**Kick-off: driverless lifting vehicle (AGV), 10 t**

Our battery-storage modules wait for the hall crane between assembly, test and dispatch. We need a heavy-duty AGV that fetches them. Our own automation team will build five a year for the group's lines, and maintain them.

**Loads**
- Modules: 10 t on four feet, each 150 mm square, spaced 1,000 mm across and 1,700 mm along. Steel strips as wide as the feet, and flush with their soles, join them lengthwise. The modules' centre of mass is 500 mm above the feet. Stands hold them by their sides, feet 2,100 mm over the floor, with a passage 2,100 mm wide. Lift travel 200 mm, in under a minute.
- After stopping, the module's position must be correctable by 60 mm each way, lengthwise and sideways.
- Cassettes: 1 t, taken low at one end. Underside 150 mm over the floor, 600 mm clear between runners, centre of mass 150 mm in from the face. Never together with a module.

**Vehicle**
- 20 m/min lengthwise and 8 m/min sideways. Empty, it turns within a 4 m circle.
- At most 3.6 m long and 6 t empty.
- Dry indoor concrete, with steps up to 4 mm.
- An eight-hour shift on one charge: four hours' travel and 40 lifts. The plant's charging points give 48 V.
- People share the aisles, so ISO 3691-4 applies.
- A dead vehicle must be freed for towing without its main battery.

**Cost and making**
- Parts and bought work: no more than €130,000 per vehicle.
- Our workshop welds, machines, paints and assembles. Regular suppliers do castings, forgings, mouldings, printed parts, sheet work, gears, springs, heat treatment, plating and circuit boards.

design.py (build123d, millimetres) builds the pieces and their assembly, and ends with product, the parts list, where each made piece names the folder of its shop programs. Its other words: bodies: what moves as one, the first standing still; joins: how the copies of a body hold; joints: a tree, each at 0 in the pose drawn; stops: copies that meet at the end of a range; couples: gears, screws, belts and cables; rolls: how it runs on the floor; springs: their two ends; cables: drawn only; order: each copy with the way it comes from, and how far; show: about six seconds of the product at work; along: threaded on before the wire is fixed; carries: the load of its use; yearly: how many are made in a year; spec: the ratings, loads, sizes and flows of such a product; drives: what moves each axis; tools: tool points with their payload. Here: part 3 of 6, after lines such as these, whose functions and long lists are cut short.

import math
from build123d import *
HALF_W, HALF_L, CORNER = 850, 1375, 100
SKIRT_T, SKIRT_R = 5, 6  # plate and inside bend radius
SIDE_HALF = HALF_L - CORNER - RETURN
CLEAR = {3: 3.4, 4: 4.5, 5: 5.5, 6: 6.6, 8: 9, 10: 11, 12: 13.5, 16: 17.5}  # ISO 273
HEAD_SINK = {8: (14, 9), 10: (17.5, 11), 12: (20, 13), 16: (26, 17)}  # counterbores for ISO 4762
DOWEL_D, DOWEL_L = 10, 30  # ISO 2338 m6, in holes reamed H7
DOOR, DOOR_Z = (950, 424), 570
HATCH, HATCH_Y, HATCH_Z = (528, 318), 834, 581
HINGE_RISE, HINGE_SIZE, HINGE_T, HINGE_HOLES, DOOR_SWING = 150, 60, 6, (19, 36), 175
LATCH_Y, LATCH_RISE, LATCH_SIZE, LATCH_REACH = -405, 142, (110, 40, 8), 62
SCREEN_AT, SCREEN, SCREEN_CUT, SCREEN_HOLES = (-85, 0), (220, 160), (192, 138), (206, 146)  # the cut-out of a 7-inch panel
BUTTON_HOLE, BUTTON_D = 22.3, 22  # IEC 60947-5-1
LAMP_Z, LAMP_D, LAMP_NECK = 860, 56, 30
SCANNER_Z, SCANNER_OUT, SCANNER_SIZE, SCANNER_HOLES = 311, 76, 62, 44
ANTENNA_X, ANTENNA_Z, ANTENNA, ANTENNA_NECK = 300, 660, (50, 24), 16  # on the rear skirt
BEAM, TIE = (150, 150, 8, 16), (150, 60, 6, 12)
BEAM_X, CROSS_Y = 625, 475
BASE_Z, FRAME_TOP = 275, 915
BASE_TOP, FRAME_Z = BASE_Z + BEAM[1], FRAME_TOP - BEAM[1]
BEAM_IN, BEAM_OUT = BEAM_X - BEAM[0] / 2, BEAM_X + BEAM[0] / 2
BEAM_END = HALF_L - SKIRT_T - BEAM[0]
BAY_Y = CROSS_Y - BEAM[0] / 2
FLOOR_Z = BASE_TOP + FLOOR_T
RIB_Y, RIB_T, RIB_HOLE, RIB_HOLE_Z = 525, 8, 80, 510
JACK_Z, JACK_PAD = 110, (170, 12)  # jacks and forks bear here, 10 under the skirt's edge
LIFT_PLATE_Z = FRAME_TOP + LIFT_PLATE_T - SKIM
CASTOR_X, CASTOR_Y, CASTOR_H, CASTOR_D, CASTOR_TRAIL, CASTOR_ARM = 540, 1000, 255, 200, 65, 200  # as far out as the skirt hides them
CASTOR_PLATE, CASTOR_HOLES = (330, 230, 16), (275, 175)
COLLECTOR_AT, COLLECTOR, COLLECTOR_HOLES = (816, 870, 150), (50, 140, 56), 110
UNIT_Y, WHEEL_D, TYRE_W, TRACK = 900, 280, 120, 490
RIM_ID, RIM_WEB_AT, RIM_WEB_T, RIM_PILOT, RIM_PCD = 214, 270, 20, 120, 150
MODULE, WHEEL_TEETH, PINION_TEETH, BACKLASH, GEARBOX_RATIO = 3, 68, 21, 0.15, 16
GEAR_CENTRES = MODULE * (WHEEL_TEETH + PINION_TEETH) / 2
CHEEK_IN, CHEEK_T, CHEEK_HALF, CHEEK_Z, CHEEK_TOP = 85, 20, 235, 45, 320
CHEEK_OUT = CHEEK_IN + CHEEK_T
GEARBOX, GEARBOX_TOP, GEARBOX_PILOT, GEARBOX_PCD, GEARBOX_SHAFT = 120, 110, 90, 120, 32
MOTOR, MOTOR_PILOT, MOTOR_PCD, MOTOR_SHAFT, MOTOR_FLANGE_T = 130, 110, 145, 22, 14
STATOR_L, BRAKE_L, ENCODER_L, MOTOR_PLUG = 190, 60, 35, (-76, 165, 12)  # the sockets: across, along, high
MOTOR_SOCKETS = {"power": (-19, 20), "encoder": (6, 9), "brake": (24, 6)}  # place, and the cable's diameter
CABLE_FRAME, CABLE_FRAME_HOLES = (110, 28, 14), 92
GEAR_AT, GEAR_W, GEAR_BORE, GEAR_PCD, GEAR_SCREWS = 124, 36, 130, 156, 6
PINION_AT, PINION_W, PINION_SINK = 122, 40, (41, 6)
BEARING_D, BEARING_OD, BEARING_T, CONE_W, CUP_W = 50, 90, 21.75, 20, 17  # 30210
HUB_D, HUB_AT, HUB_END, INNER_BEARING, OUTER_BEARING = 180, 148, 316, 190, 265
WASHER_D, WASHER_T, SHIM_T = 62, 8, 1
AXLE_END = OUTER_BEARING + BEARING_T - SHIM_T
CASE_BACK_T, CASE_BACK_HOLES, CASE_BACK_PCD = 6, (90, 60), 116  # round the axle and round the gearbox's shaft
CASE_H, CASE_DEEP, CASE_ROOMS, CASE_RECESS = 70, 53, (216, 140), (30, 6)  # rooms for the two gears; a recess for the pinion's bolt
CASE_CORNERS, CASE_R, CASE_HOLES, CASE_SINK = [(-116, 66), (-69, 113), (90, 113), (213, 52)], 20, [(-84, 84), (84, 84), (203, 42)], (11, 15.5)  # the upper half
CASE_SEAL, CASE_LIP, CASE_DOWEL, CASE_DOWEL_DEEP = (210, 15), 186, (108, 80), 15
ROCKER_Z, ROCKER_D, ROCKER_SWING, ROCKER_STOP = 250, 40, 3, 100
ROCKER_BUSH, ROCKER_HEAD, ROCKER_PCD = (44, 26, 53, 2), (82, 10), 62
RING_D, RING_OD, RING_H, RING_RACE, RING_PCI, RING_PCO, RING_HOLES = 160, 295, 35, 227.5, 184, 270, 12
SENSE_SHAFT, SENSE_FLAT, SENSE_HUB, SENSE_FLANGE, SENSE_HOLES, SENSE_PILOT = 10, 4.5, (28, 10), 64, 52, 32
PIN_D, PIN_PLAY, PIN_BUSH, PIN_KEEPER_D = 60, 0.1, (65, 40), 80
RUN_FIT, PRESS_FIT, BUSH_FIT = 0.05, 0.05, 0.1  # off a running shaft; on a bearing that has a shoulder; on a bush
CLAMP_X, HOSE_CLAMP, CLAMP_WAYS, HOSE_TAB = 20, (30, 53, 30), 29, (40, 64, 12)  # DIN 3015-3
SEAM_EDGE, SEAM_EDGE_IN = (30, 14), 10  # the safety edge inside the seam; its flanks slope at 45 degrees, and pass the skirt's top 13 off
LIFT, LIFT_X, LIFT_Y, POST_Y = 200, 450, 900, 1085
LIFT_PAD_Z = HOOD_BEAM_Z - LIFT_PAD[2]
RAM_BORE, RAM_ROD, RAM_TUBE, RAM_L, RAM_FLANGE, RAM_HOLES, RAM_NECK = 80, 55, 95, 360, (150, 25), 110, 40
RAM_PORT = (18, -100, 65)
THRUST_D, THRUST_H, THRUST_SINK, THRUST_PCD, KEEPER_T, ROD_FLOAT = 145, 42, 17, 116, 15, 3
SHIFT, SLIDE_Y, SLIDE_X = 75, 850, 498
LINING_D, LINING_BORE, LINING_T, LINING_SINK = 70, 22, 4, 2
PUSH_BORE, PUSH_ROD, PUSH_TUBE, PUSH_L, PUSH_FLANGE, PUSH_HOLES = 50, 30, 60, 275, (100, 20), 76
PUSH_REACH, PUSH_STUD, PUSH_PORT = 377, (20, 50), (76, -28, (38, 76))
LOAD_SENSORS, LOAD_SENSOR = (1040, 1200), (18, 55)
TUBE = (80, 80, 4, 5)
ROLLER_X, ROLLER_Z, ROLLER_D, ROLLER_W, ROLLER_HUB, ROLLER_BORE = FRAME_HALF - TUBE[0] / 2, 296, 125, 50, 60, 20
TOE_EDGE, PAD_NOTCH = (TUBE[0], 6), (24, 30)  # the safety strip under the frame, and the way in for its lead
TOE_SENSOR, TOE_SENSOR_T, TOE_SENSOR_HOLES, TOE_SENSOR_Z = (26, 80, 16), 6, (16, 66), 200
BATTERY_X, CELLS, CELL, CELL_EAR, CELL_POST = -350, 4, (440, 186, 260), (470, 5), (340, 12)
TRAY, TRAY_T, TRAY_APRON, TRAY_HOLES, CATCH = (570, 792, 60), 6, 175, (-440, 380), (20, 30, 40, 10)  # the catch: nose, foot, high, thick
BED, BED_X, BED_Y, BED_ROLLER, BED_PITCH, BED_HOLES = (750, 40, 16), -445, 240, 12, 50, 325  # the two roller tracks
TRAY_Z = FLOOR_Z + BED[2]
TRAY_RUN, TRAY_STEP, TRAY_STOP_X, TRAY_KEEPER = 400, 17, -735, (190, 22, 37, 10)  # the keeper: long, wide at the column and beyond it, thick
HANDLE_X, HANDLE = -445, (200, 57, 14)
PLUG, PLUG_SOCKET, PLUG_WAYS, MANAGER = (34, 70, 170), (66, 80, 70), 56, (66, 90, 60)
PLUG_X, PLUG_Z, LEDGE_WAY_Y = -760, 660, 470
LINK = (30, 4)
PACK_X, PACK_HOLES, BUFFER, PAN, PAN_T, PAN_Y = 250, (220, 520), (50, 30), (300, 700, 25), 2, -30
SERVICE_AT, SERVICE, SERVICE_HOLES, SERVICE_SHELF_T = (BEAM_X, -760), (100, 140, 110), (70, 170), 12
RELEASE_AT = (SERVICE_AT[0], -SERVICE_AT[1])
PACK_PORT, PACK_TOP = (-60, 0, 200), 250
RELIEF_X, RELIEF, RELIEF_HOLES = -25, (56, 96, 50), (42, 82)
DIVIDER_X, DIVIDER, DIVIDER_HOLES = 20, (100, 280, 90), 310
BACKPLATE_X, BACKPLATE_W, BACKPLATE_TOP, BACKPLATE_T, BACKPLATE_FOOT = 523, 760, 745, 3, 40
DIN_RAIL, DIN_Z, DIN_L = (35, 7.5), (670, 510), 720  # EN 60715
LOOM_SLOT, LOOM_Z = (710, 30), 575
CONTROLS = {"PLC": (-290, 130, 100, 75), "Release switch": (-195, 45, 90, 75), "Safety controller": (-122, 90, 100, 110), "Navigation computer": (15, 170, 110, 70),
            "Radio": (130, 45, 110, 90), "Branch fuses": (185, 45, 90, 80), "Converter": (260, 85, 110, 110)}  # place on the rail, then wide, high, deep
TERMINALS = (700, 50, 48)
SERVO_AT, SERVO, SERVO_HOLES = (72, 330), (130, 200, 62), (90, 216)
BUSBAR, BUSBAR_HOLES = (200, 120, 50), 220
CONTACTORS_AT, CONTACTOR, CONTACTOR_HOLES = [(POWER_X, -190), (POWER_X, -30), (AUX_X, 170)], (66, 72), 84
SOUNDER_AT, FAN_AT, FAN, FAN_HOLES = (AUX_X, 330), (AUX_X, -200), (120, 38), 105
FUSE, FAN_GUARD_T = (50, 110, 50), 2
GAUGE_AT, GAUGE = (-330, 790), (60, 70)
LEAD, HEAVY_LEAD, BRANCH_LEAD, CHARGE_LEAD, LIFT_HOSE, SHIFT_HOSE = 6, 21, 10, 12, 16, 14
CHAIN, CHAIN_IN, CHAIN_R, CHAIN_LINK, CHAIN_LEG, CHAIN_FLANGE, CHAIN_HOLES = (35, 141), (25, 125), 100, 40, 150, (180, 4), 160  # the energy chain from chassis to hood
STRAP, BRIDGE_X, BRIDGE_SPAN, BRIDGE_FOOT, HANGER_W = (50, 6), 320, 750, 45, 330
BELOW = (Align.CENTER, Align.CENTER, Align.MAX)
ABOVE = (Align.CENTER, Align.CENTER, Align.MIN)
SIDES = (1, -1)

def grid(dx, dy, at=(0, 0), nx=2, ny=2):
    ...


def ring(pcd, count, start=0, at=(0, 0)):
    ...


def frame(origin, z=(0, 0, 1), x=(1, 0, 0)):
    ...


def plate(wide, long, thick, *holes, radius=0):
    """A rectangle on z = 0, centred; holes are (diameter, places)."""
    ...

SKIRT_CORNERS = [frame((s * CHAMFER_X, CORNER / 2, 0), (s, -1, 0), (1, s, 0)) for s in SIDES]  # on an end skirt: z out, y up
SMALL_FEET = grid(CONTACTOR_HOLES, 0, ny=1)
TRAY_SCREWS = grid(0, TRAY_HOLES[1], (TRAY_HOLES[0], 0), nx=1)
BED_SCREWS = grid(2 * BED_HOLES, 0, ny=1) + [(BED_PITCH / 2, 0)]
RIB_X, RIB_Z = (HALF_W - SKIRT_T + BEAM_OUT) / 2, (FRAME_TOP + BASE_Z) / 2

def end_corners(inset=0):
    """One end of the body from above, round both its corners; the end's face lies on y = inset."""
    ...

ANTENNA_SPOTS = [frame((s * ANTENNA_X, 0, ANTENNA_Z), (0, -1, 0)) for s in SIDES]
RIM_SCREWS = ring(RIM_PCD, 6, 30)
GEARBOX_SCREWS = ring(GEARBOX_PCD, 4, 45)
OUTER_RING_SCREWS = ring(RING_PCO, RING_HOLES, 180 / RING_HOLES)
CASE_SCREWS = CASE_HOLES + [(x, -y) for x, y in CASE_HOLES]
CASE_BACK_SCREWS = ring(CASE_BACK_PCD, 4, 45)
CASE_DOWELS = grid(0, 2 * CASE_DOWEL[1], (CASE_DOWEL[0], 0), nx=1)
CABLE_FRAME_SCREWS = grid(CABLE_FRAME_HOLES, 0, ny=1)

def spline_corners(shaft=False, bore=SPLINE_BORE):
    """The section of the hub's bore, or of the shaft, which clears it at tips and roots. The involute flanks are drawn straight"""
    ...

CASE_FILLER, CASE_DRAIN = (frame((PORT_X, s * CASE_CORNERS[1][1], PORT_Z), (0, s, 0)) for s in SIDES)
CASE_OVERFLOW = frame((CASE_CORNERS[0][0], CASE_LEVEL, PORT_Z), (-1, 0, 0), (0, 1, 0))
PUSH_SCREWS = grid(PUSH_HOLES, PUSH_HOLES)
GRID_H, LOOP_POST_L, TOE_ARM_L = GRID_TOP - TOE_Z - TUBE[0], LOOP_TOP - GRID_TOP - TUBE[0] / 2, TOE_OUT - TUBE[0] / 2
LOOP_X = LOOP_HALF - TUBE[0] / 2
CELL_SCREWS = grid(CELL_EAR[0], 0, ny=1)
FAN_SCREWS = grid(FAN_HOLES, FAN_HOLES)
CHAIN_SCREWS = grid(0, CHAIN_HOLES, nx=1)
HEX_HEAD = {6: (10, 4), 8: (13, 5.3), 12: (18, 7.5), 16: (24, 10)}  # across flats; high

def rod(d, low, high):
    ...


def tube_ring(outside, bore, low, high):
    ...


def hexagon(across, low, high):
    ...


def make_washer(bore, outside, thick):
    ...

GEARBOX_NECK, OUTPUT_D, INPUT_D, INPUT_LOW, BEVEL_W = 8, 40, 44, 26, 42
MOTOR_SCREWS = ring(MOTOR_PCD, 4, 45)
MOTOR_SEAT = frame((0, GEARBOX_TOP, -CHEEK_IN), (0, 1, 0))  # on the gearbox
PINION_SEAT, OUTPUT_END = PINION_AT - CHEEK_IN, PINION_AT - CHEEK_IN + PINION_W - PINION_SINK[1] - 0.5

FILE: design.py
def make_gearbox_output():
    with BuildPart() as shaft:
        add([rod(2 * INPUT_LOW - 0.4, -CHEEK_IN - BEVEL_W / 2, -CHEEK_IN + BEVEL_W / 2), rod(OUTPUT_D, -CHEEK_IN, PINION_SEAT)])
        with BuildSketch(Plane.XY.offset(PINION_SEAT)):
            Polygon(*spline_corners(shaft=True), align=None)
        extrude(amount=OUTPUT_END - PINION_SEAT)
        with Locations((0, 0, OUTPUT_END)):
            Hole(12 / 2, 28)
    return shaft.part


def make_gearbox_input():
    """The bevel pinion's shaft, bored for the motor's, with a keyway to DIN 6885."""
    with BuildPart() as hub:
        add([rod(INPUT_D, INPUT_LOW - GEARBOX_TOP, -6), rod(INPUT_D + 16, -40, -20)])
        Hole(MOTOR_SHAFT / 2, 60)
        Box(6, MOTOR_SHAFT / 2 + 2.8, 60, align=(Align.CENTER, Align.MIN, Align.MAX), mode=Mode.SUBTRACT)
    return hub.part


def make_motor_stator():
    with BuildPart() as stator:
        add(plate(MOTOR, MOTOR, MOTOR_FLANGE_T, (CLEAR[8], MOTOR_SCREWS), radius=8))
        add([rod(MOTOR_PILOT, -4, 0), rod(MOTOR - 8, 0, STATOR_L)])
        with Locations((0, MOTOR_PLUG[0] + 10, MOTOR_PLUG[1])):
            Box(68, 48, 50, align=BELOW)  # terminal box
        for x, d in MOTOR_SOCKETS.values():
            with Locations((x, MOTOR_PLUG[0], MOTOR_PLUG[1])):
                Cylinder(d / 2 + 4, MOTOR_PLUG[2], align=ABOVE)
        add([rod(70.2, 20, STATOR_L - 20), rod(MOTOR_SHAFT + 0.1, -4, STATOR_L)], mode=Mode.SUBTRACT)
    return stator.part


def make_motor_rotor():
    with BuildPart() as rotor:
        add([rod(MOTOR_SHAFT, -55, STATOR_L + BRAKE_L + 15), rod(70, 20.1, STATOR_L - 20.1)])
        with Locations((0, 0, -10)):
            Box(MOTOR_SHAFT / 2 + 2.5, 6, 40, align=(Align.MAX, Align.CENTER, Align.MAX))  # its key
    return rotor.part


def make_motor_brake():
    return tube_ring(MOTOR - 12, MOTOR_SHAFT + 0.1, STATOR_L, STATOR_L + BRAKE_L)


def make_cable_frame():
    """It is split, so that it closes round cables with their plugs on; its inserts grip them."""
    return plate(*CABLE_FRAME, (CLEAR[6], CABLE_FRAME_SCREWS), *((d, [(x, 0)]) for x, d in MOTOR_SOCKETS.values()), radius=4)

def make_motor_encoder():
    with BuildPart() as encoder:
        add(rod(84, STATOR_L + BRAKE_L, STATOR_L + BRAKE_L + ENCODER_L))
        add(rod(MOTOR_SHAFT + 0.1, STATOR_L, STATOR_L + BRAKE_L + 16), mode=Mode.SUBTRACT)
    return encoder.part


def make_rocker_bush():
    outside, long, flange, thick = ROCKER_BUSH
    with BuildPart() as bush:
        add([rod(outside + BUSH_FIT, thick - long, 0), rod(flange, 0, thick)])
        Hole(ROCKER_D / 2)
    return bush.part


def make_pin_bush():
    return tube_ring(PIN_BUSH[0] + BUSH_FIT, PIN_D + PIN_PLAY, 0, PIN_BUSH[1])


def race(edge, gap):
    """One ring of the slewing bearing; the crossed rollers are drawn as a ridge on the inner one."""
    r, middle, roller = RING_RACE / 2 + gap, RING_H / 2, 9
    with BuildPart() as part:
        with BuildSketch(Plane.XZ):
            Polygon((edge / 2, 0), (r, 0), (r, middle - roller), (r + roller, middle), (r, middle + roller), (r, RING_H), (edge / 2, RING_H), align=None)
        revolve(axis=Axis.Z)
    return part.part


def make_slewing_outer_ring():
    with BuildPart() as outer:
        add(race(RING_OD, 0.03))
        with Locations(Rot(180, 0, 0)), Locations(*OUTER_RING_SCREWS):
            CounterBoreHole(CLEAR[10] / 2, HEAD_SINK[10][0] / 2, HEAD_SINK[10][1])
    return outer.part


def make_slewing_inner_ring():
    with BuildPart() as inner:
        add(race(RING_D, -0.03))
        with Locations(*ring(RING_PCI, RING_HOLES)):
            Hole(10 / 2)
    return inner.part


SENSE_H = 52


def make_encoder_body():
    with BuildPart() as body:
        add(plate(SENSE_FLANGE, SENSE_FLANGE, 6, (CLEAR[4], grid(SENSE_HOLES, SENSE_HOLES)), radius=4))
        add([rod(SENSE_PILOT, -4, 0), rod(58, 0, SENSE_H - 10), rod(12, 0, SENSE_H)])
        add([rod(SENSE_SHAFT + 0.1, -4, 20), rod(20.1, 10, 20)], mode=Mode.SUBTRACT)
    return body.part


def make_encoder_shaft():
    with BuildPart() as shaft:
        add([rod(SENSE_SHAFT, -27, 19.9), rod(20, 10.1, 19.9)])
        with Locations((SENSE_FLAT, 0, -6)):
            Box(SENSE_SHAFT, SENSE_SHAFT, 21, align=(Align.MIN, Align.CENTER, Align.MAX), mode=Mode.SUBTRACT)  # the set screw's flat
    return shaft.part


CASTOR_RACE, CASTOR_AXLE, CASTOR_W, CASTOR_BLADE = (190, 12), 40, 50, 24
CASTOR_WHEELS_X = [s * ((CASTOR_BLADE + CASTOR_W) / 2 + k * (CASTOR_W + 2)) for s in SIDES for k in range(2)]
CASTOR_PIVOT, CASTOR_PIN, CASTOR_FORK, CASTOR_SWING = -75, 30, (84, 116), 6  # the rocker's pivot ahead of the king pin; the fork inside and outside
CASTOR_SPRING, CASTOR_SPRING_Z = (80, 41, 60), 170
CASTOR_SPRING_Y = CASTOR_PIVOT - CASTOR_BLADE / 2 - CASTOR_SPRING[2]
CASTOR_HEAD_Z = CASTOR_H - CASTOR_PLATE[2] - CASTOR_RACE[1]


def make_castor_plate():
    with BuildPart() as top:
        with Locations((0, 0, CASTOR_H - CASTOR_PLATE[2])):
            add(plate(*CASTOR_PLATE, (CLEAR[16], grid(*CASTOR_HOLES)), radius=15))
        add(rod(CASTOR_RACE[0], CASTOR_HEAD_Z + 0.1, CASTOR_H))
        add([rod(60.1, CASTOR_HEAD_Z, CASTOR_H - 6), rod(100.1, CASTOR_H - 20, CASTOR_H - 6)], mode=Mode.SUBTRACT)
    return top.part


def cross_pin(d, wide, y, z, x=0):
    """A round along X."""
    return Pos(x, y, z) * Rot(0, 90, 0) * rod(d, -wide / 2, wide / 2)


def make_castor_fork():
    (inner, outer), hub_z, head, swing = CASTOR_FORK, CASTOR_D / 2, CASTOR_HEAD_Z - 10, math.radians(CASTOR_SWING)
    front, back, core = CASTOR_SPRING_Y - 15, CASTOR_PIVOT + 32, CASTOR_SPRING[1] - 1
    tip = CASTOR_PIVOT - (CASTOR_BLADE / 2 + (CASTOR_SPRING_Z + core / 2 - hub_z) * math.sin(swing)) / math.cos(swing)
    with BuildPart() as fork:
        with BuildSketch(Plane.YZ):
            Polygon((front, head), (front, hub_z + 20), (CASTOR_PIVOT - 25, hub_z - 30), (back, hub_z - 30), (back, head), align=None)
        extrude(amount=outer / 2, both=True)
        with Locations((0, CASTOR_SPRING_Y, 0)):
            Box(inner, CASTOR_D, head - 5, align=(Align.CENTER, Align.MIN, Align.MIN), mode=Mode.SUBTRACT)
        with Locations((0, CASTOR_PIVOT + CASTOR_BLADE / 2, head)):
            Box(outer, back - CASTOR_PIVOT - CASTOR_BLADE / 2, 27, align=(Align.CENTER, Align.MIN, Align.MAX))  # the unladen rocker rests here
        with Locations(frame((0, CASTOR_SPRING_Y, CASTOR_SPRING_Z), (0, 1, 0))):
            Cylinder(core / 2, tip - CASTOR_SPRING_Y, align=ABOVE)  # guides the springs, and ends the swing
        add([rod(CASTOR_RACE[0], head, CASTOR_HEAD_Z), rod(60, CASTOR_HEAD_Z, CASTOR_H - 7), rod(100, CASTOR_H - 19.9, CASTOR_H - 6.1)])  # king pin
        add(cross_pin(CASTOR_PIN, outer + 10, CASTOR_PIVOT, hub_z))
    return fork.part


def make_castor_rocker():
    """A bell crank: its blade carries the axle between the wheels, and its upright arm presses the springs."""
    hub_z, wide = CASTOR_D / 2, CASTOR_FORK[0] - 0.4
    with BuildPart() as rocker:
        with BuildSketch(Plane.YZ):
            Polygon((CASTOR_PIVOT, hub_z - 28), (CASTOR_TRAIL, hub_z - 35), (CASTOR_TRAIL, hub_z + 35), (CASTOR_PIVOT, hub_z + 75), align=None)
            with Locations((CASTOR_TRAIL, hub_z)):
                Circle(36)
        extrude(amount=CASTOR_BLADE / 2 - 0.2, both=True)
        with Locations((0, CASTOR_PIVOT, hub_z)):
            Box(wide, CASTOR_BLADE, CASTOR_SPRING_Z + CASTOR_SPRING[0] / 2 - hub_z - 2, align=ABOVE)
        add([cross_pin(2 * CASTOR_PIN, wide, CASTOR_PIVOT, hub_z), cross_pin(CASTOR_AXLE, 2 * max(CASTOR_WHEELS_X) + CASTOR_W + 8, CASTOR_TRAIL, hub_z)])
        add([cross_pin(CASTOR_AXLE + 20, 1.6, CASTOR_TRAIL, hub_z, x + math.copysign(CASTOR_W / 2 + 1, x)) for x in CASTOR_WHEELS_X])
        add(cross_pin(CASTOR_PIN + 0.1, wide, CASTOR_PIVOT, hub_z), mode=Mode.SUBTRACT)
    return rocker.part


def make_castor_spring():
    return make_washer(CASTOR_SPRING[1], CASTOR_SPRING[0], CASTOR_SPRING[2])


def make_castor_wheel():
    with BuildPart() as wheel:
        Cylinder(CASTOR_D / 2, CASTOR_W)
        chamfer(wheel.edges().filter_by(GeomType.CIRCLE), 3)
        Hole(CASTOR_AXLE / 2 + 0.05)
    return wheel.part


def make_roller():
    with BuildPart() as wheel:
        Cylinder(ROLLER_D / 2, ROLLER_W)
        chamfer(wheel.edges().filter_by(GeomType.CIRCLE), 3)
        Hole(47 / 2 + 0.05)
        add(rod(52.1, -10, 10), mode=Mode.SUBTRACT)
    return wheel.part


def make_roller_bearings():
    with BuildPart() as bearings:
        add([rod(30, -ROLLER_HUB / 2, ROLLER_HUB / 2), rod(47, -ROLLER_W / 2, ROLLER_W / 2), rod(52, -9.9, 9.9)])
        Hole(ROLLER_BORE / 2)
    return bearings.part


# ---- Bought hydraulics

RAM_PISTON, RAM_TIP = (35, 50), LIFT_PAD_Z - THRUST_H + THRUST_SINK - LIFT_PLATE_Z
SPARE = 5  # stroke left at each end


def make_lift_barrel():
    with BuildPart() as barrel:
        add(plate(RAM_FLANGE[0], RAM_FLANGE[0], RAM_FLANGE[1], (CLEAR[16], grid(RAM_HOLES, RAM_HOLES)), radius=15))
        add(rod(RAM_TUBE, 0, RAM_L))
        with Locations((0, RAM_PORT[1], RAM_PORT[2])):
            Box(70, 58, 60, align=(Align.CENTER, Align.MIN, Align.CENTER))  # holding valve, on the port
        with Locations((0, -62, RAM_PORT[2])):
            Cylinder(6, RAM_L - 125, align=ABOVE)  # pipe to the rod side
        with Locations((0, -58, RAM_L - 65)):
            Box(30, 32, 30)
        add([rod(RAM_BORE, RAM_PISTON[0] - SPARE, sum(RAM_PISTON) + LIFT + SPARE), rod(RAM_ROD + 0.1, RAM_PISTON[0], RAM_L)], mode=Mode.SUBTRACT)
    return barrel.part


def make_lift_rod():
    head = RAM_TIP - THRUST_SINK + 0.5
    with BuildPart() as ram:
        add([rod(RAM_BORE - 0.1, RAM_PISTON[0], sum(RAM_PISTON)), rod(RAM_ROD, RAM_PISTON[0], head - 30), rod(RAM_NECK, RAM_L, head), rod(RAM_ROD, head, RAM_TIP - 1)])
        with Locations((0, 0, RAM_TIP)):
            Cone(RAM_ROD / 2, RAM_ROD / 3, 1, align=BELOW)  # crowned
    return ram.part


PUSH_PISTON, PUSH_BLOCK = (25 + SPARE + SHIFT, 40), 54


def make_shift_barrel():
    """The rear flange lies on z = 0; the valve block is on -X, with its ports toward -X."""
    with BuildPart() as barrel:
        add(plate(PUSH_FLANGE[0], PUSH_FLANGE[0], PUSH_FLANGE[1], (12, PUSH_SCREWS), radius=4))
        add(rod(PUSH_TUBE, 0, PUSH_L))
        with Locations((-PUSH_BLOCK, 2, sum(PUSH_PORT[2]) / 2)):
            Box(PUSH_BLOCK - PUSH_TUBE / 2 + 4, 48, 68, align=(Align.MIN, Align.CENTER, Align.CENTER))
        with Locations((-42, 10, PUSH_PORT[2][1])):
            Cylinder(5, PUSH_L - 140, align=ABOVE)  # pipe to the rod side
        with Locations((-38, 8, PUSH_L - 60)):
            Box(26, 26, 26)
        add([rod(PUSH_BORE, 25, sum(PUSH_PISTON) + SHIFT + SPARE), rod(PUSH_ROD + 0.1, 25, PUSH_L)], mode=Mode.SUBTRACT)
    return barrel.part


def make_shift_elbow():
    """Stands on the valve block, and its hose leaves toward -Y."""
    reach = PUSH_PORT[0] - PUSH_BLOCK
    with BuildPart() as elbow:
        add([hexagon(24, 0, 8), rod(18, 0, reach)])
        with Locations((0, 0, reach)):
            Sphere(11)
            with Locations(Rot(90, 0, 0)):
                add([rod(18, 0, 10 - PUSH_PORT[1]), hexagon(24, 14, 28)])
    return elbow.part


def make_hose_clamp():  # its two halves and cover plate are drawn in one
    with BuildPart() as clamp:
        add(plate(*HOSE_CLAMP, (CLEAR[8], [(0, 0)]), radius=4))
        add([cross_pin(SHIFT_HOSE, HOSE_CLAMP[0], s * CLAMP_WAYS / 2, HOSE_CLAMP[2] / 2) for s in SIDES], mode=Mode.SUBTRACT)
    return clamp.part


def make_shift_rod():
    with BuildPart() as ram:
        add([rod(PUSH_BORE - 0.1, PUSH_PISTON[0], sum(PUSH_PISTON)), rod(PUSH_ROD, PUSH_PISTON[0], PUSH_REACH), rod(PUSH_STUD[0], PUSH_REACH, PUSH_REACH + PUSH_STUD[1])])
    return ram.part


def make_slide_lining():
    return make_washer(LINING_BORE, LINING_D + BUSH_FIT, LINING_T)


RELIEF_SCREWS = grid(*RELIEF_HOLES, (RELIEF_X, 0))


def make_lift_relief():
    """Sits on the pack's lift and tank ports, ahead of the flow divider. The shifts keep the pack's 120 bar.
    The upper stage limits the lift to 1.2 times the deck's rating. Until the middle valve is shut, the lower one limits it to 1.2 times the toe's."""
    with BuildPart() as relief:
        add(plate(*RELIEF, (CLEAR[6], grid(*RELIEF_HOLES))))
        add(rod(32, RELIEF[2], RELIEF[2] + 55))
        with Locations(*grid(0, 62, nx=1)):
            add(hexagon(22, RELIEF[2], RELIEF[2] + 40))
    return relief.part


def make_power_pack():
    """Tank at -Y, pump and valve stack in the middle, motor at +Y."""
    with BuildPart() as pack:
        add(plate(PACK_HOLES[0] + 40, PACK_HOLES[1] + 40, 6, (CLEAR[10], grid(*PACK_HOLES)), radius=10))
        with Locations((0, -200, 0)):
            Box(180, 300, 270, align=ABOVE)
        fillet(pack.edges().filter_by(Axis.Y).group_by(Axis.Z)[-1], 25)
        with Locations((30, -120, 270)):
            Cylinder(24, 20, align=ABOVE)  # filler and breather
        Box(-2 * PACK_PORT[0], 110, PACK_TOP, align=ABOVE)
        with Locations((0, 0, PACK_TOP)), Locations(*RELIEF_SCREWS):
            Hole(6 / 2, 14)
        with Locations(frame((0, 55, 100), (0, 1, 0))):
            Cylinder(65, 230, align=ABOVE)
        with Locations((0, 130, 160)):
            Box(60, 60, 30, align=ABOVE)  # the motor's terminals
    return pack.part


def make_flow_divider():
    """The cylinders rephase each time the hood lands: a section whose cylinder is home draws from the tank."""
    with BuildPart() as divider:
        add(plate(DIVIDER[0] - 30, DIVIDER_HOLES + 26, 8, (CLEAR[8], grid(0, DIVIDER_HOLES, nx=1)), radius=6))
        with Locations(*grid(0, DIVIDER[1] / 4, nx=1, ny=4)):
            Box(DIVIDER[0], DIVIDER[1] / 4 - 4, DIVIDER[2], align=ABOVE)
        Box(DIVIDER[0] - 6, DIVIDER[1] - 4, DIVIDER[2] - 3, align=ABOVE)
        with Locations(*grid(0, DIVIDER[1] / 4, nx=1, ny=4)):
            add(hexagon(22, DIVIDER[2], DIVIDER[2] + 35))  # each section's relief valve
    return divider.part


def make_service_block():
    """Faces the hatch, toward +X: the oil is filled through its coupling and filter, and its hand pump lowers the lift."""
    with BuildPart() as block:
        add(plate(SERVICE[0], SERVICE_HOLES[1] + 24, 8, (CLEAR[8], grid(*SERVICE_HOLES)), radius=6))
        Box(*SERVICE, align=ABOVE)
        with Locations((0, 28, SERVICE[2])):
            Cylinder(38, 120, align=ABOVE)  # filter
        with Locations((0, -45, SERVICE[2])):
            Cylinder(14, 70, align=ABOVE)  # hand pump
        with Locations(*[frame((SERVICE[0] / 2, y, 85), (1, 0, 0), (0, 1, 0)) for y in (-35, 35)]):
            Cylinder(13, 35, align=ABOVE)  # filling and test couplings
    return block.part


def make_drip_tray():
    with BuildPart() as pan:
        add(plate(*PAN, (CLEAR[10], grid(*PACK_HOLES, (0, -PAN_Y))), radius=15))
        with BuildSketch(Plane.XY.offset(PAN_T)):
            RectangleRounded(PAN[0] - 2 * PAN_T, PAN[1] - 2 * PAN_T, 15 - PAN_T)
        extrude(amount=PAN[2], mode=Mode.SUBTRACT)
    return pan.part


def make_chain_end():  # the first link of the energy chain, under its flange on z = 0
    with BuildPart() as end:
        with Locations((0, 0, -CHAIN_FLANGE[1])):
            add(plate(STRAP[0], *CHAIN_FLANGE, (CLEAR[6], CHAIN_SCREWS), radius=4))
        Box(*CHAIN, CHAIN_LINK, align=BELOW)
        Box(*CHAIN_IN, CHAIN_LINK, align=BELOW, mode=Mode.SUBTRACT)
    return end.part


def make_buffer():
    with BuildPart() as buffer:
        add([rod(BUFFER[0], 0, BUFFER[1]), rod(10, -28, 0)])
        with Locations((0, 0, BUFFER[1])):
            Hole(10 / 2, 12)
    return buffer.part


def make_grommet(hole, wall, lip=6):
    with BuildPart() as grommet:
        add([rod(hole + lip, -wall - lip / 2, -wall), rod(hole, -wall, 0), rod(hole + lip, 0, lip / 2)])
        Hole(hole / 2 - 4)
    return grommet.part


def make_loom_edging():
    with BuildPart() as edging:
        for over, low, high in ((6, -BACKPLATE_T - 3, -BACKPLATE_T), (0, -BACKPLATE_T, 0), (6, 0, 3)):
            with BuildSketch(Plane.XY.offset(low)):
                SlotOverall(LOOM_SLOT[0] + over, LOOM_SLOT[1] + over)
                SlotOverall(LOOM_SLOT[0] - 6, LOOM_SLOT[1] - 6, mode=Mode.SUBTRACT)
            extrude(amount=high - low)
    return edging.part


# ---- Bought fittings of the door and corners

KNUCKLE = 7


def hinge_leaf(side, spans):
    """The pin runs along Y, KNUCKLE over the face; spans are this leaf's knuckles."""
    with BuildPart() as leaf:
        with Locations((side * (HINGE_SIZE / 4 + KNUCKLE / 2 + 0.25), 0)):
            add(plate(HINGE_SIZE / 2 - KNUCKLE - 0.5, HINGE_SIZE, HINGE_T))
        for y, long in spans:
            with Locations((0, y, KNUCKLE)):
                Cylinder(KNUCKLE - 0.3, long, rotation=(90, 0, 0))
            with Locations((side * KNUCKLE, y, 1)):
                Box(KNUCKLE, long, HINGE_T - 1, align=ABOVE)
        with Locations(*grid(0, HINGE_HOLES[1], (side * HINGE_HOLES[0], 0), nx=1)), Locations((0, 0, HINGE_T)):
            CounterSinkHole(CLEAR[6] / 2, 1.12 * 6, counter_sink_angle=90)
    return leaf.part


def make_hinge_fixed_leaf():
    third = HINGE_SIZE / 3
    with BuildPart() as leaf:
        add(hinge_leaf(1, [(third, third - 0.2), (-third, third - 0.2)]))
        with Locations((0, 0, KNUCKLE)):
            Cylinder(3, HINGE_SIZE - 1, rotation=(90, 0, 0))
    return leaf.part


def make_hinge_door_leaf():
    with BuildPart() as leaf:
        add(hinge_leaf(-1, [(0, HINGE_SIZE / 3)]))
        with Locations((0, 0, KNUCKLE)):
            Cylinder(3.05, HINGE_SIZE, rotation=(90, 0, 0), mode=Mode.SUBTRACT)
    return leaf.part


LATCH_DEEP, SPINDLE_D, SPINDLE_SQUARE, TONGUE_T = 20, 12, 8, 4


def make_latch_body():
    with BuildPart() as body:
        with Locations((LATCH_SIZE[0] / 2 - LATCH_SIZE[1] / 2, 0)):
            add(plate(*LATCH_SIZE, radius=12))
        add(rod(BUTTON_D, -LATCH_DEEP, 0))
        Hole(SPINDLE_D / 2 + 0.05)
        with Locations((0, 0, LATCH_SIZE[2])):
            Hole(14.2, 5)
    return body.part


def make_latch_spindle():
    with BuildPart() as spindle:
        add([rod(28, LATCH_SIZE[2] - 5, LATCH_SIZE[2]), rod(SPINDLE_D, -LATCH_DEEP - 0.1, LATCH_SIZE[2])])
        Box(SPINDLE_SQUARE, SPINDLE_SQUARE, LATCH_DEEP + TONGUE_T - 0.2, align=BELOW)
        add(rod(6, -LATCH_DEEP - TONGUE_T, 12 - LATCH_DEEP), mode=Mode.SUBTRACT)
        with Locations((0, 0, LATCH_SIZE[2])):
            Box(26, 6, 5, align=ABOVE)
    return spindle.part


def make_latch_tongue():
    near, far = -2 * SKIRT_T, -LATCH_DEEP - 0.1
    with BuildPart() as tongue:
        with BuildSketch(Plane.XZ):
            Polygon((10, far), (-22, far), (-34, near), (-LATCH_REACH, near), (-LATCH_REACH, near - TONGUE_T), (-36, near - TONGUE_T), (-24, far - TONGUE_T), (10, far - TONGUE_T), align=None)
        extrude(amount=10, both=True)
        Box(SPINDLE_SQUARE + 0.1, SPINDLE_SQUARE + 0.1, 2 * LATCH_DEEP, align=BELOW, mode=Mode.SUBTRACT)
    return tongue.part


def panel_part(across, high, neck=BUTTON_D, deep=40):
    """A lamp or button for a round hole: a head on z = 0, a thread and terminals behind."""
    with BuildPart() as part:
        add(rod(across, 0, high))
        fillet(part.edges().group_by(Axis.Z)[-1], 0.3 * min(across, 1.5 * high))
        add([rod(neck, -16, 0), rod(neck - 3, -deep, 0)])
    return part.part


def make_dome_lamp():
    with BuildPart() as lamp:
        add(rod(LAMP_D, 0, 34))
        fillet(lamp.edges().group_by(Axis.Z)[-1], 24)
        add(rod(LAMP_NECK, -20, 0))
    return lamp.part


def make_alarm_lamp():
    return panel_part(30, 16)


def make_push_button():
    return panel_part(29, 10)


def make_key_switch():
    with BuildPart() as switch:
        add(panel_part(29, 12))
        with Locations((0, 0, 12)):
            Box(2.5, 10, 10, mode=Mode.SUBTRACT)
    return switch.part


def make_main_switch():
    with BuildPart() as switch:
        add(panel_part(52, 8, deep=55))
        with Locations((0, 0, 8)):
            Box(12, 44, 14, align=ABOVE)
    return switch.part


def make_touch_screen():
    with BuildPart() as screen:
        add(plate(*SCREEN, 5, (CLEAR[4], grid(*SCREEN_HOLES)), radius=5))
        Box(SCREEN_CUT[0] - 2, SCREEN_CUT[1] - 2, 36, align=BELOW)
        with Locations((0, 12, 5)):
            Box(156, 90, 1, align=BELOW, mode=Mode.SUBTRACT)
    return screen.part


def make_screen_glass():
    return plate(156, 90, 1)


STOP_COLLAR_H, STOP_RISE, STOP_DEEP = 11, 39, 47


def make_stop_body():
    with BuildPart() as body:
        add([rod(29.5, 0, STOP_COLLAR_H), rod(BUTTON_D, -13, 0)])
    return body.part


def make_stop_head():
    with BuildPart() as head:
        add(rod(40, STOP_RISE - 19, STOP_RISE))
        fillet(head.edges().group_by(Axis.Z)[-1], 9)
        add(rod(18, STOP_COLLAR_H, STOP_RISE - 2))
    return head.part


def make_stop_contacts():
    with BuildPart() as contacts:
        with Locations((0, 0, -13)):
            Box(29.5, 29.5, 6, align=BELOW)
            Box(20, 38, STOP_DEEP - 13, align=BELOW)
    return contacts.part


def make_scanner():
    with BuildPart() as scanner:
        add(plate(SCANNER_SIZE, SCANNER_SIZE, 42, radius=6))
        with Locations((0, 0, 42)):
            Cone(25, 22, 44, align=ABOVE)
        with Locations(*grid(SCANNER_HOLES, 0, ny=1)):
            Hole(4 / 2, 10)
    return scanner.part


# ---- Bought electrics

CELL_POSTS = grid(CELL_POST[0], 0, ny=1)  # minus, plus
CELL_TOP = CELL[2] + CELL_POST[1]


def make_battery_module():
    with BuildPart() as module:
        Box(*CELL, align=ABOVE)
        fillet(module.edges().filter_by(Axis.Z), 10)
        add(plate(CELL_EAR[0] + 28, 60, CELL_EAR[1], (CLEAR[6], CELL_SCREWS), radius=8))
        with Locations((0, 0, CELL_TOP)), Locations(*CELL_POSTS):
            Cylinder(13, CELL_POST[1], align=BELOW)
            Hole(8 / 2, 18)
    return module.part


def footed(wide, long, high, holes, round_body=False):
    """A device on a flange with holes for M6."""
    with BuildPart() as device:
        add(plate(max(wide, 2 * max(x for x, _ in holes) + 16), max(long * (0.5 if round_body else 1), 2 * max(y for _, y in holes) + 16), 4, (CLEAR[6], holes), radius=4))
        if round_body:
            Cylinder(wide / 2, high, align=ABOVE)
        else:
            Box(wide, long, high, align=ABOVE)
    return device.part


def make_servo_drive():
    with BuildPart() as drive:
        add(footed(*SERVO, grid(*SERVO_HOLES)))
        with Locations(*grid(12, 0, nx=9, ny=1)), Locations((0, 0, SERVO[2])):
            Box(6, SERVO[1] - 60, 10, align=BELOW, mode=Mode.SUBTRACT)
    return drive.part


def make_battery_manager():
    return footed(*MANAGER, SMALL_FEET)


def make_battery_socket():
    with BuildPart() as socket:
        add(footed(*PLUG_SOCKET, SMALL_FEET))
        with Locations((0, 0, PLUG_SOCKET[2])):
            Box(*PLUG[:2], 40, align=BELOW, mode=Mode.SUBTRACT)
    return socket.part


def make_battery_plug():
    with BuildPart() as plug:
        with Locations((0, 0, PLUG[2])):
            Box(*PLUG[:2], PLUG[2] - PLUG_SOCKET[2] + 40, align=BELOW)
            Box(PLUG[0] + 10, PLUG_WAYS + 30, 50, align=BELOW)  # grip and cable clamp
    return plug.part


def terminal_cover(outside, bolts, open_end=0):
    """It snaps on the bolts' heads, and its skirt reaches down round the posts, whose tops lie on z = 0."""
    with BuildPart() as cover:
        with Locations((0, 0, -8)):
            add(plate(*outside, 22, radius=5))
            with Locations((-open_end, 0)):
                Box(outside[0] - 4 + 2 * open_end, outside[1] - 4, 14.5, align=ABOVE, mode=Mode.SUBTRACT)
        with Locations(*bolts):
            add(hexagon(HEX_HEAD[8][0] - BUSH_FIT, 0, 11.5), mode=Mode.SUBTRACT)
    return cover.part


def make_link_cover():
    return terminal_cover((LINK[0] + 8, CELL[1] + 2 + LINK[0] + 8), grid(0, CELL[1] + 2, nx=1))


def make_pole_cover():
    return terminal_cover((LINK[0] + 8, LINK[0] + 8), [(0, 0)], open_end=5)


def make_roller_track():
    """Its rollers turn on needle bearings; drawn in one with the channel"""
    with BuildPart() as track:
        add(plate(BED[0], BED[1], BED[2] - 3, (CLEAR[6], BED_SCREWS)))
        with Locations((0, 0, 3)):
            Box(BED[0], BED[1] - 8, BED[2], align=ABOVE, mode=Mode.SUBTRACT)
        with Locations(*grid(BED_PITCH, 0, nx=round(BED[0] / BED_PITCH), ny=1)), Locations(frame((0, 0, BED[2] - BED_ROLLER / 2), (0, 1, 0))):
            Cylinder(BED_ROLLER / 2, BED[1] - 10)
            Cylinder(2, BED[1])
    return track.part


def make_tray_handle():
    span, high, d = HANDLE
    with BuildPart() as handle:
        with BuildLine(Plane.YZ) as bow:
            FilletPolyline((-span / 2, 0), (-span / 2, high), (span / 2, high), (span / 2, 0), radius=20)
        with BuildSketch():
            with Locations((0, -span / 2)):
                Circle(d / 2)
        sweep(path=bow.wire())
        with Locations(*grid(0, span, nx=1)):
            Hole(8 / 2, 14)
    return handle.part


def make_antenna():
    with BuildPart() as antenna:
        add(rod(ANTENNA[0], 0, ANTENNA[1]))
        fillet(antenna.edges().group_by(Axis.Z)[-1], 12)
        add(rod(ANTENNA_NECK, -15, 0))
    return antenna.part


def seam_edge_section():
    """Its back lies on y = 0."""
    with BuildSketch() as section:
        Trapezoid(*SEAM_EDGE, 45, rotation=180, align=(Align.CENTER, Align.MIN))
    return section.sketch


def make_side_edge():
    with BuildPart() as edge:
        extrude(Plane.XZ * seam_edge_section(), amount=SIDE_HALF, both=True)
    return edge.part


def make_end_edge():
    corners = end_corners(SEAM_EDGE_IN + SEAM_EDGE[0] / 2)
    with BuildPart() as edge:
        with BuildLine() as middle:
            FilletPolyline(*corners, radius=SEAM_EDGE[0])
        sweep(Pos(corners[0]) * (Plane.XZ * seam_edge_section()), path=middle.wire())
    return edge.part


def make_toe_edge():
    """It covers the bottom rail, whose middle is y = 0, and the toe's three tubes from edge to edge.
    It switches at 1.5 and gives 3 more; lowering at 5 mm/s, the lift stops in 0.1 s, which is 0.5."""
    wide, reach = TOE_EDGE[0], TOE_ARM_L + TUBE[0] / 2
    with BuildPart() as edge:
        with BuildSketch():
            with Locations((0, -reach / 2)):
                Rectangle(2 * LOOP_X + wide, reach + wide)
                Rectangle(2 * LOOP_X - wide, reach - wide, mode=Mode.SUBTRACT)
            Rectangle(2 * ROLLER_X + wide, wide)
        extrude(amount=-TOE_EDGE[1])
    return edge.part


def make_busbar_block():
    return footed(*BUSBAR, grid(BUSBAR_HOLES, 0, ny=1))


def make_contactor():
    return footed(CONTACTOR[0], CONTACTOR[0], CONTACTOR[1], SMALL_FEET, round_body=True)


def make_fuse():
    return footed(*FUSE, SMALL_FEET)


def make_isolator():
    with BuildPart() as isolator:
        add(footed(CONTACTOR[0], CONTACTOR[0], 50, SMALL_FEET))
        with Locations((0, 0, 50)):
            Box(56, 14, 24, align=ABOVE)
    return isolator.part


def make_sounder():
    return footed(CONTACTOR[0], CONTACTOR[0], 45, SMALL_FEET, round_body=True)


def make_lift_gauge():
    return footed(GAUGE[0], GAUGE[0], GAUGE[1], SMALL_FEET)


def make_fan():
    with BuildPart() as fan:
        add(plate(FAN[0], FAN[0], FAN[1], (CLEAR[4], FAN_SCREWS), (FAN[0] - 4, [(0, 0)]), radius=6))
        add(rod(50, 2, FAN[1] - 2))
        with Locations((0, 0, FAN[1] / 2)), PolarLocations(FAN[0] / 3, 7):
            Box(FAN[0] / 3 - 3, 2, 28, rotation=(40, 0, 0))
    return fan.part


def make_fan_guard():
    with BuildPart() as guard:
        add(plate(FAN[0], FAN[0], FAN_GUARD_T, (CLEAR[4], FAN_SCREWS), radius=6))
        with BuildSketch():
            Circle(FAN[0] / 2 - 2)
            with GridLocations(8, 0, 13, 1):
                Rectangle(2, FAN[0], mode=Mode.SUBTRACT)
        extrude(amount=FAN_GUARD_T, mode=Mode.SUBTRACT)
    return guard.part


def make_collector():
    with BuildPart() as collector:
        Box(*COLLECTOR, align=BELOW)
        with Locations(*grid(0, 44, nx=1)), Locations((0, 0, -COLLECTOR[2])):
            Box(30, 34, 4, align=BELOW)
        with Locations(frame((0, 0, -COLLECTOR[2]), (0, 0, -1))), Locations(*grid(0, COLLECTOR_HOLES, nx=1)):
            CounterBoreHole(CLEAR[8] / 2, HEAD_SINK[8][0] / 2, HEAD_SINK[8][1])  # the screws' heads lie 5 behind the pads
    return collector.part


def make_load_sensor():
    with BuildPart() as sensor:
        add([rod(LOAD_SENSOR[0], 12 - LOAD_SENSOR[1], 0), rod(12, -LOAD_SENSOR[1], 0)])
    return sensor.part


def make_toe_sensor():
    wide, long, high = TOE_SENSOR
    with BuildPart() as sensor:
        add(plate(wide, long, TOE_SENSOR_T, (CLEAR[4], grid(*TOE_SENSOR_HOLES)), radius=3))
        Box(wide, long / 2, high, align=ABOVE)
    return sensor.part


LUG_REACH, LUG_BARREL = 60, 24


def make_cable_lug():
    with BuildPart() as lug:
        with Locations((-6, 0)):
            add(plate(38, 26, LINK[1], radius=6))
        with Locations(frame((-LUG_REACH, 0, LUG_BARREL / 2), (1, 0, 0), (0, 1, 0))):
            Cylinder(LUG_BARREL / 2, LUG_REACH - 20, align=ABOVE)
        Hole(CLEAR[8] / 2)
    return lug.part


def make_din_rail():
    wide, high = DIN_RAIL
    with BuildPart() as rail:
        with BuildSketch(Plane.YZ):
            half = [(13.5, 0), (13.5, high - 1), (wide / 2, high - 1), (wide / 2, high), (12.5, high), (12.5, 1)]
            Polygon(*half, *[(-y, z) for y, z in half[::-1]], align=None)
        extrude(amount=DIN_L / 2, both=True)
        with Locations(*grid(DIN_L / 2 - 20, 0, nx=3, ny=1)):
            Hole(CLEAR[5] / 2)
    return rail.part


def rail_device(wide, high, deep):
    """Its clip grips the rail's two lips."""
    with BuildPart() as device:
        with Locations((0, 0, 4)):
            Box(wide, high, deep - 4, align=ABOVE)
        with Locations((0, 0, DIN_RAIL[1])):
            Box(wide, DIN_RAIL[0], 1, align=BELOW, mode=Mode.SUBTRACT)
            Box(wide, DIN_RAIL[0] - 1.2, DIN_RAIL[1], align=BELOW, mode=Mode.SUBTRACT)
    return device.part


def make_control(name):
    return rail_device(*CONTROLS[name][1:])


def make_release_switch():
    with BuildPart() as switch:
        add(make_control("Release switch"))
        with Locations((0, 0, CONTROLS["Release switch"][3])):
            add(make_key_switch())
    return switch.part


def make_release_battery():
    with BuildPart() as battery:
        add(plate(SERVICE[0], SERVICE_HOLES[1] + 24, 8, (CLEAR[8], grid(*SERVICE_HOLES)), radius=6))
        Box(*SERVICE, align=ABOVE)
    return battery.part


def make_terminal_strip():
    return rail_device(*TERMINALS)


# ---- Where each copy sits, in the order of assembly

PLACES, BODIES, JOINS, ORDER, JOINTS, STOPS, COUPLES, SPRINGS, DRIVES, ROLLING = {}, {"chassis": []}, [], [], [], [], [], [], [], []
UP, DOWN = (0, 0, 1), (0, 0, -1)
OWN = {"x": (1, 0, 0), "-x": (-1, 0, 0), "y": (0, 1, 0), "-y": (0, -1, 0), "z": UP, "-z": DOWN}
ENDS = [Rot(0, 0, 0), Rot(0, 0, 180)]  # the rear end and the door side, then their opposites
ALONG_Y, UPRIGHT, FLIP = Rot(0, 0, 90), Rot(0, -90, 0), Rot(180, 0, 0)


def point(spot, at=(0, 0, 0)):
    return [round(v, 4) for v in (spot * Pos(*at)).position]


def heading(spot, way="z"):
    return [round(v, 4) + 0 for v in (spot * Pos(*OWN[way])).position - spot.position]


def on(spot, places, z=0):
    return [spot * Pos(x, y, z) for x, y in places]


def note(piece, spots, body="chassis"):
    """Places copies of a piece on a body, and gives their names."""
    names = []
    for spot in spots:
        PLACES.setdefault(piece, []).append(spot)
        names.append(f"{piece}-{len(PLACES[piece])}")
    BODIES.setdefault(body, []).extend(names)
    return names


def named(piece):
    return [f"{piece}-{k + 1}" for k in range(len(PLACES[piece]))]


def put(steps, names, way, travel):
    steps.append({"put": names, "from": list(way), "travel": travel})


def fit(steps, piece, spots, body="chassis", way="z", travel=70):
    """Places copies and puts them on: from a direction, or from one of their own axes."""
    names, batches = note(piece, spots, body), {}
    for name, spot in zip(names, spots):
        batches.setdefault(tuple(heading(spot, way)) if isinstance(way, str) else way, []).append(name)
    for direction, batch in batches.items():
        put(steps, batch, direction, travel)
    return names

def lead_in(names, *moves):
    """Puts copies in by a way that bends; the moves lead from their place outward."""
    ORDER.append({"put": names, "path": [list(move) for move in moves]})


def group(steps, name, built, way, travel):
    steps.append({"group": name, "steps": built})
    put(steps, ["@" + name], way, travel)


def join(these, those, how="weld"):
    JOINS.extend([a, b, how] for a in these for b in those)


def hinge(name, base, spot, way="z", **more):
    JOINTS.append({"name": name, "type": "hinge", "on": base, "moves": name, "at": point(spot), "axis": heading(spot, way), **more})


def slide(name, base, body, at, axis, ends, low, high, **more):
    JOINTS.append({"name": name, "type": "slide", "on": base, "moves": body, "at": list(at), "axis": list(axis), "range": list(ends), **more})
    STOPS.extend({"joint": name, "at": end, "between": pair} for end, pair in zip(ends, (low, high)))


SIDE_FACES = [end * frame((HALF_W, 0, 0), (1, 0, 0), (0, 1, 0)) for end in ENDS]
SKIRT_ENDS = [end * Pos(0, -HALF_L, 0) for end in ENDS]  # front, rear
CORNERS = [end * corner for end in SKIRT_ENDS for corner in SKIRT_CORNERS]
DOOR_FACE, BATTERY_FACE = (face * Pos(0, DOOR_Z) for face in SIDE_FACES)
KEEPER_TOP = TRAY_Z + TRAY[2] + 2 + TRAY_KEEPER[3]
KEEPER_SPOTS = [Pos(-BEAM_OUT, s * BAY_Y, KEEPER_TOP - TRAY_KEEPER[3] / 2) * Rot(90 - 90 * s, 0, 0) for s in SIDES]
ANTENNAS = [SKIRT_ENDS[1] * spot for spot in ANTENNA_SPOTS]
BACK_FACE = frame((BACKPLATE_X, 0, 0), (1, 0, 0), (0, 1, 0))
SOCKET_FACE = frame((PLUG_X, RIB_Y - RIB_T / 2, PLUG_Z), (0, -1, 0))


def weld_chassis():
    """MIG fillet welds throughout. The frame is stress-relieved, and both lift plates are then faced in one clamping."""
    low, high, end_y = BASE_Z + BEAM[1] / 2, FRAME_Z + BEAM[1] / 2, BEAM_END + BEAM[0] / 2
    base = fit(ORDER, "Long beam", [end * Pos(BEAM_X, 0, low) * ALONG_Y for end in ENDS], way=UP)
    cross = fit(ORDER, "Base cross beam", [end * Pos(0, CROSS_Y, low) for end in ENDS], way=UP, travel=200)
    ties = fit(ORDER, "End tie", [end * Pos(0, end_y, BASE_TOP - TIE[1] / 2) for end in ENDS], way="y")
    join(base, cross + ties)
    columns = []
    for end, beam in zip(ENDS, base):
        for y in (-CASTOR_Y, CASTOR_Y):
            arm = fit(ORDER, "Castor arm", [end * Pos(BEAM_IN - CASTOR_ARM / 2, y, low)], way="-x")
            join([beam], arm)
            join([beam] + arm, fit(ORDER, "Castor pad", [end * Pos(CASTOR_X, y, CASTOR_H)], way=DOWN))
        places = [p for y in (CROSS_Y, BEAM_END - BEAM[0] / 2) for p in grid(0, 2 * y, (BEAM_X, 0), nx=1)]
        columns.append(fit(ORDER, "Column", [spot * UPRIGHT for spot in on(end, places, (BASE_TOP + FRAME_Z) / 2)], way=UP))
        join([beam], columns[-1])
        for jack in on(end, places[:2], JACK_Z):
            post = fit(ORDER, "Jack post", [jack * Pos(0, 0, (BASE_Z - JACK_Z + JACK_PAD[1]) / 2) * UPRIGHT], way=DOWN)
            join(post, [beam] + fit(ORDER, "Jack pad", [jack], way=DOWN))
    join(base[:1], fit(ORDER, "Service shelf", on(Pos(), (SERVICE_AT, RELEASE_AT), BASE_TOP)))
    floor = fit(ORDER, "Bay floor", [Pos(0, 0, BASE_TOP)], travel=400)
    join(floor, base + cross + fit(ORDER, "Tray catch", [frame((BATTERY_X + TRAY[0] / 2 + 1, y, FLOOR_Z), (0, -1, 0)) for _, y in TRAY_SCREWS], way=UP))
    JOINS.extend([keeper, column, "weld"] for keeper, column in zip(fit(ORDER, "Tray keeper", KEEPER_SPOTS, way="-y"), columns[1]))
    top = fit(ORDER, "Long beam", [end * Pos(BEAM_X, 0, high) * ALONG_Y for end in ENDS], way=UP)
    cross = fit(ORDER, "Top cross beam", [end * Pos(0, CROSS_Y, high) for end in ENDS], way=UP, travel=200)
    ends = fit(ORDER, "End beam", [end * Pos(0, end_y, high) for end in ENDS], way="y")
    join(top, cross + ends)
    ledges = []
    for k, end in enumerate(ENDS):
        join([top[k]], columns[k])
        join(fit(ORDER, "Lift plate", [end * Pos(0, UNIT_Y, FRAME_TOP)]), top + [cross[k], ends[k]])
    for k, end in enumerate(ENDS):
        ribs = []
        for piece, y in (("Skirt rib", -RIB_Y), ("Socket rib" if k else "Skirt rib", RIB_Y))[::SIDES[k]]:
            ribs += fit(ORDER, piece, [frame((SIDES[k] * RIB_X, y + RIB_T / 2, RIB_Z), (0, -1, 0))], way=(SIDES[k], 0, 0))
        JOINS.extend([rib, column, "weld"] for rib, column in zip(ribs, columns[k]))
        ledges += fit(ORDER, "Ledge", [end * Pos(0, 0, FRAME_TOP)])
        join(ledges[-1:], [top[k]])
        built, face = [], SIDE_FACES[k]
        side = fit(built, "Door side", [face])
        join(side, fit(built, "Hatch sill", on(face, grid(2 * HATCH_Y, 0, (0, HATCH_Z), ny=1), -2 * SKIRT_T), way="-z"))
        join(side, fit(built, "Door sill", [face * Pos(0, DOOR_Z, -2 * SKIRT_T)], way="-z"))
        if k == 0:
            join(side, fit(built, "Collector shelf", [Pos(*COLLECTOR_AT)], way="-x"))
        group(ORDER, f"side {k + 1}", built, heading(face), 100)
        join(side, ribs + ledges[-1:])
    for piece, spot, k in zip(("Front skirt", "Rear skirt"), SKIRT_ENDS, (1, 0)):
        join(fit(ORDER, piece, [spot], way="-y", travel=200), [ends[k], ties[k], "Door side-1", "Door side-2"])


def build_wheel(first, steps, name, axle, bogie, cheek):
    """Gearbox, motor, spur stage and hub on one side of a bogie. The axle's z points outward, its x toward the gearbox."""
    wheel, pinion, rotor = name + " wheel", name + " pinion", name + " rotor"
    flange, out = axle * Pos(GEAR_CENTRES, 0, CHEEK_IN), heading(axle)
    seat, back = flange * MOTOR_SEAT, axle * Pos(0, 0, CHEEK_OUT + CASE_BACK_T)
    shaft, hub = note("Gearbox output", [flange], pinion), note("Gearbox input", [seat], rotor)
    put(first, note("Gearbox case", [flange], bogie) + shaft + hub, heading(axle, "-z"), 350)
    join([cheek], fit(steps, "Dowel", on(axle, CASE_DOWELS, CHEEK_OUT + (CASE_BACK_T - DOWEL_L) / 2), bogie), "press")
    fit(steps, "Case back", [axle * Pos(0, 0, CHEEK_OUT)], bogie, travel=200)
    fit(steps, "Cap screw M10x40", on(flange, GEARBOX_SCREWS, CHEEK_T + CASE_BACK_T), bogie)
    fit(steps, "Cap screw M6x20", on(back, CASE_BACK_SCREWS), bogie)
    small = fit(steps, "Pinion", [flange * Pos(0, 0, PINION_SEAT)], pinion)
    washer = flange * Pos(0, 0, PINION_SEAT + PINION_W - PINION_SINK[1])
    fit(steps, "Large washer", [washer], pinion)
    fit(steps, "Hex bolt M12x25", [washer * Pos(0, 0, 3)], pinion)
    motor = seat * Rot(0, 0, -90)
    stator, spindle = note("Motor stator", [motor], bogie), note("Motor rotor", [motor], rotor)
    put(steps, stator + spindle + note("Motor brake", [motor], bogie) + note("Motor encoder", [motor], bogie), UP, 140)
    fit(steps, "Cap screw M8x30", on(motor, MOTOR_SCREWS, MOTOR_FLANGE_T), bogie)
    built = []
    centre = fit(built, "Wheel hub", [axle], wheel)
    large = fit(built, "Wheel gear", [axle * Pos(0, 0, GEAR_AT)], wheel, "-z")
    fit(built, "Cap screw M10x50", [spot * FLIP for spot in on(axle, ring(GEAR_PCD, GEAR_SCREWS), GEAR_AT)], wheel)
    inner, outer = axle * Pos(0, 0, INNER_BEARING + BEARING_T) * FLIP, axle * Pos(0, 0, OUTER_BEARING)
    cups = note("Bearing cup", [inner, outer], wheel)
    cones = note("Bearing cone", [inner, outer], bogie)
    put(built, [cups[0], cones[0]], heading(inner), 100)
    seal = fit(built, "Hub seal", [axle * Pos(0, 0, HUB_AT)], wheel, "-z")
    group(steps, wheel, built, out, 180)
    put(steps, [cups[1], cones[1]], out, 70)
    fit(steps, "Bearing shim", [axle * Pos(0, 0, AXLE_END)], bogie)  # chosen for 0.05 of end play
    fit(steps, "End washer", [axle * Pos(0, 0, AXLE_END + SHIM_T)], bogie)
    fit(steps, "Hex bolt M16x35", [axle * Pos(0, 0, AXLE_END + SHIM_T + WASHER_T)], bogie)
    join(centre, cups + seal + fit(steps, "Hub cap", [axle * Pos(0, 0, HUB_END)], wheel), "press")
    built = []
    join(fit(built, "Gear case", [back], bogie), fit(built, "Case seal", [back * Pos(0, 0, CASE_DEEP + CASE_SEAL[1]) * FLIP], bogie, travel=100), "press")
    fit(built, "Breather", [back * CASE_FILLER], bogie, travel=20)
    fit(built, "Screw plug", [back * CASE_OVERFLOW, back * CASE_DRAIN], bogie, travel=20)
    group(steps, name + " case", built, out, 220)
    fit(steps, "Cap screw M6x60", on(back, CASE_SCREWS, CASE_H - CASE_SINK[1]), bogie)
    tyre = fit(steps, "Tyre", [axle * Pos(0, 0, TRACK / 2)], wheel, travel=150)
    fit(steps, "Cap screw M12x35", on(axle, RIM_SCREWS, RIM_WEB_AT + RIM_WEB_T), wheel)
    hinge(wheel, bogie, axle)
    hinge(pinion, bogie, flange)
    hinge(rotor, bogie, seat)
    COUPLES.append({"follows": pinion, "drive": wheel, "ratio": -WHEEL_TEETH / PINION_TEETH, "between": small + large})
    COUPLES.append({"follows": rotor, "drive": pinion, "ratio": GEARBOX_RATIO, "between": hub + shaft, "unit": True})
    DRIVES.append({"joint": wheel, "by": stator + spindle, "rated": 685, "peak": 1370, "speed": 231, "brake": True})  # the peak, up to half that speed
    ROLLING.append([wheel, tyre[0]])


def fit_cable_frames(steps, spots, body):
    fit(steps, "Cable frame", spots, body, travel=100)
    fit(steps, "Cap screw M6x20", [p for spot in spots for p in on(spot, CABLE_FRAME_SCREWS, CABLE_FRAME[2])], body)
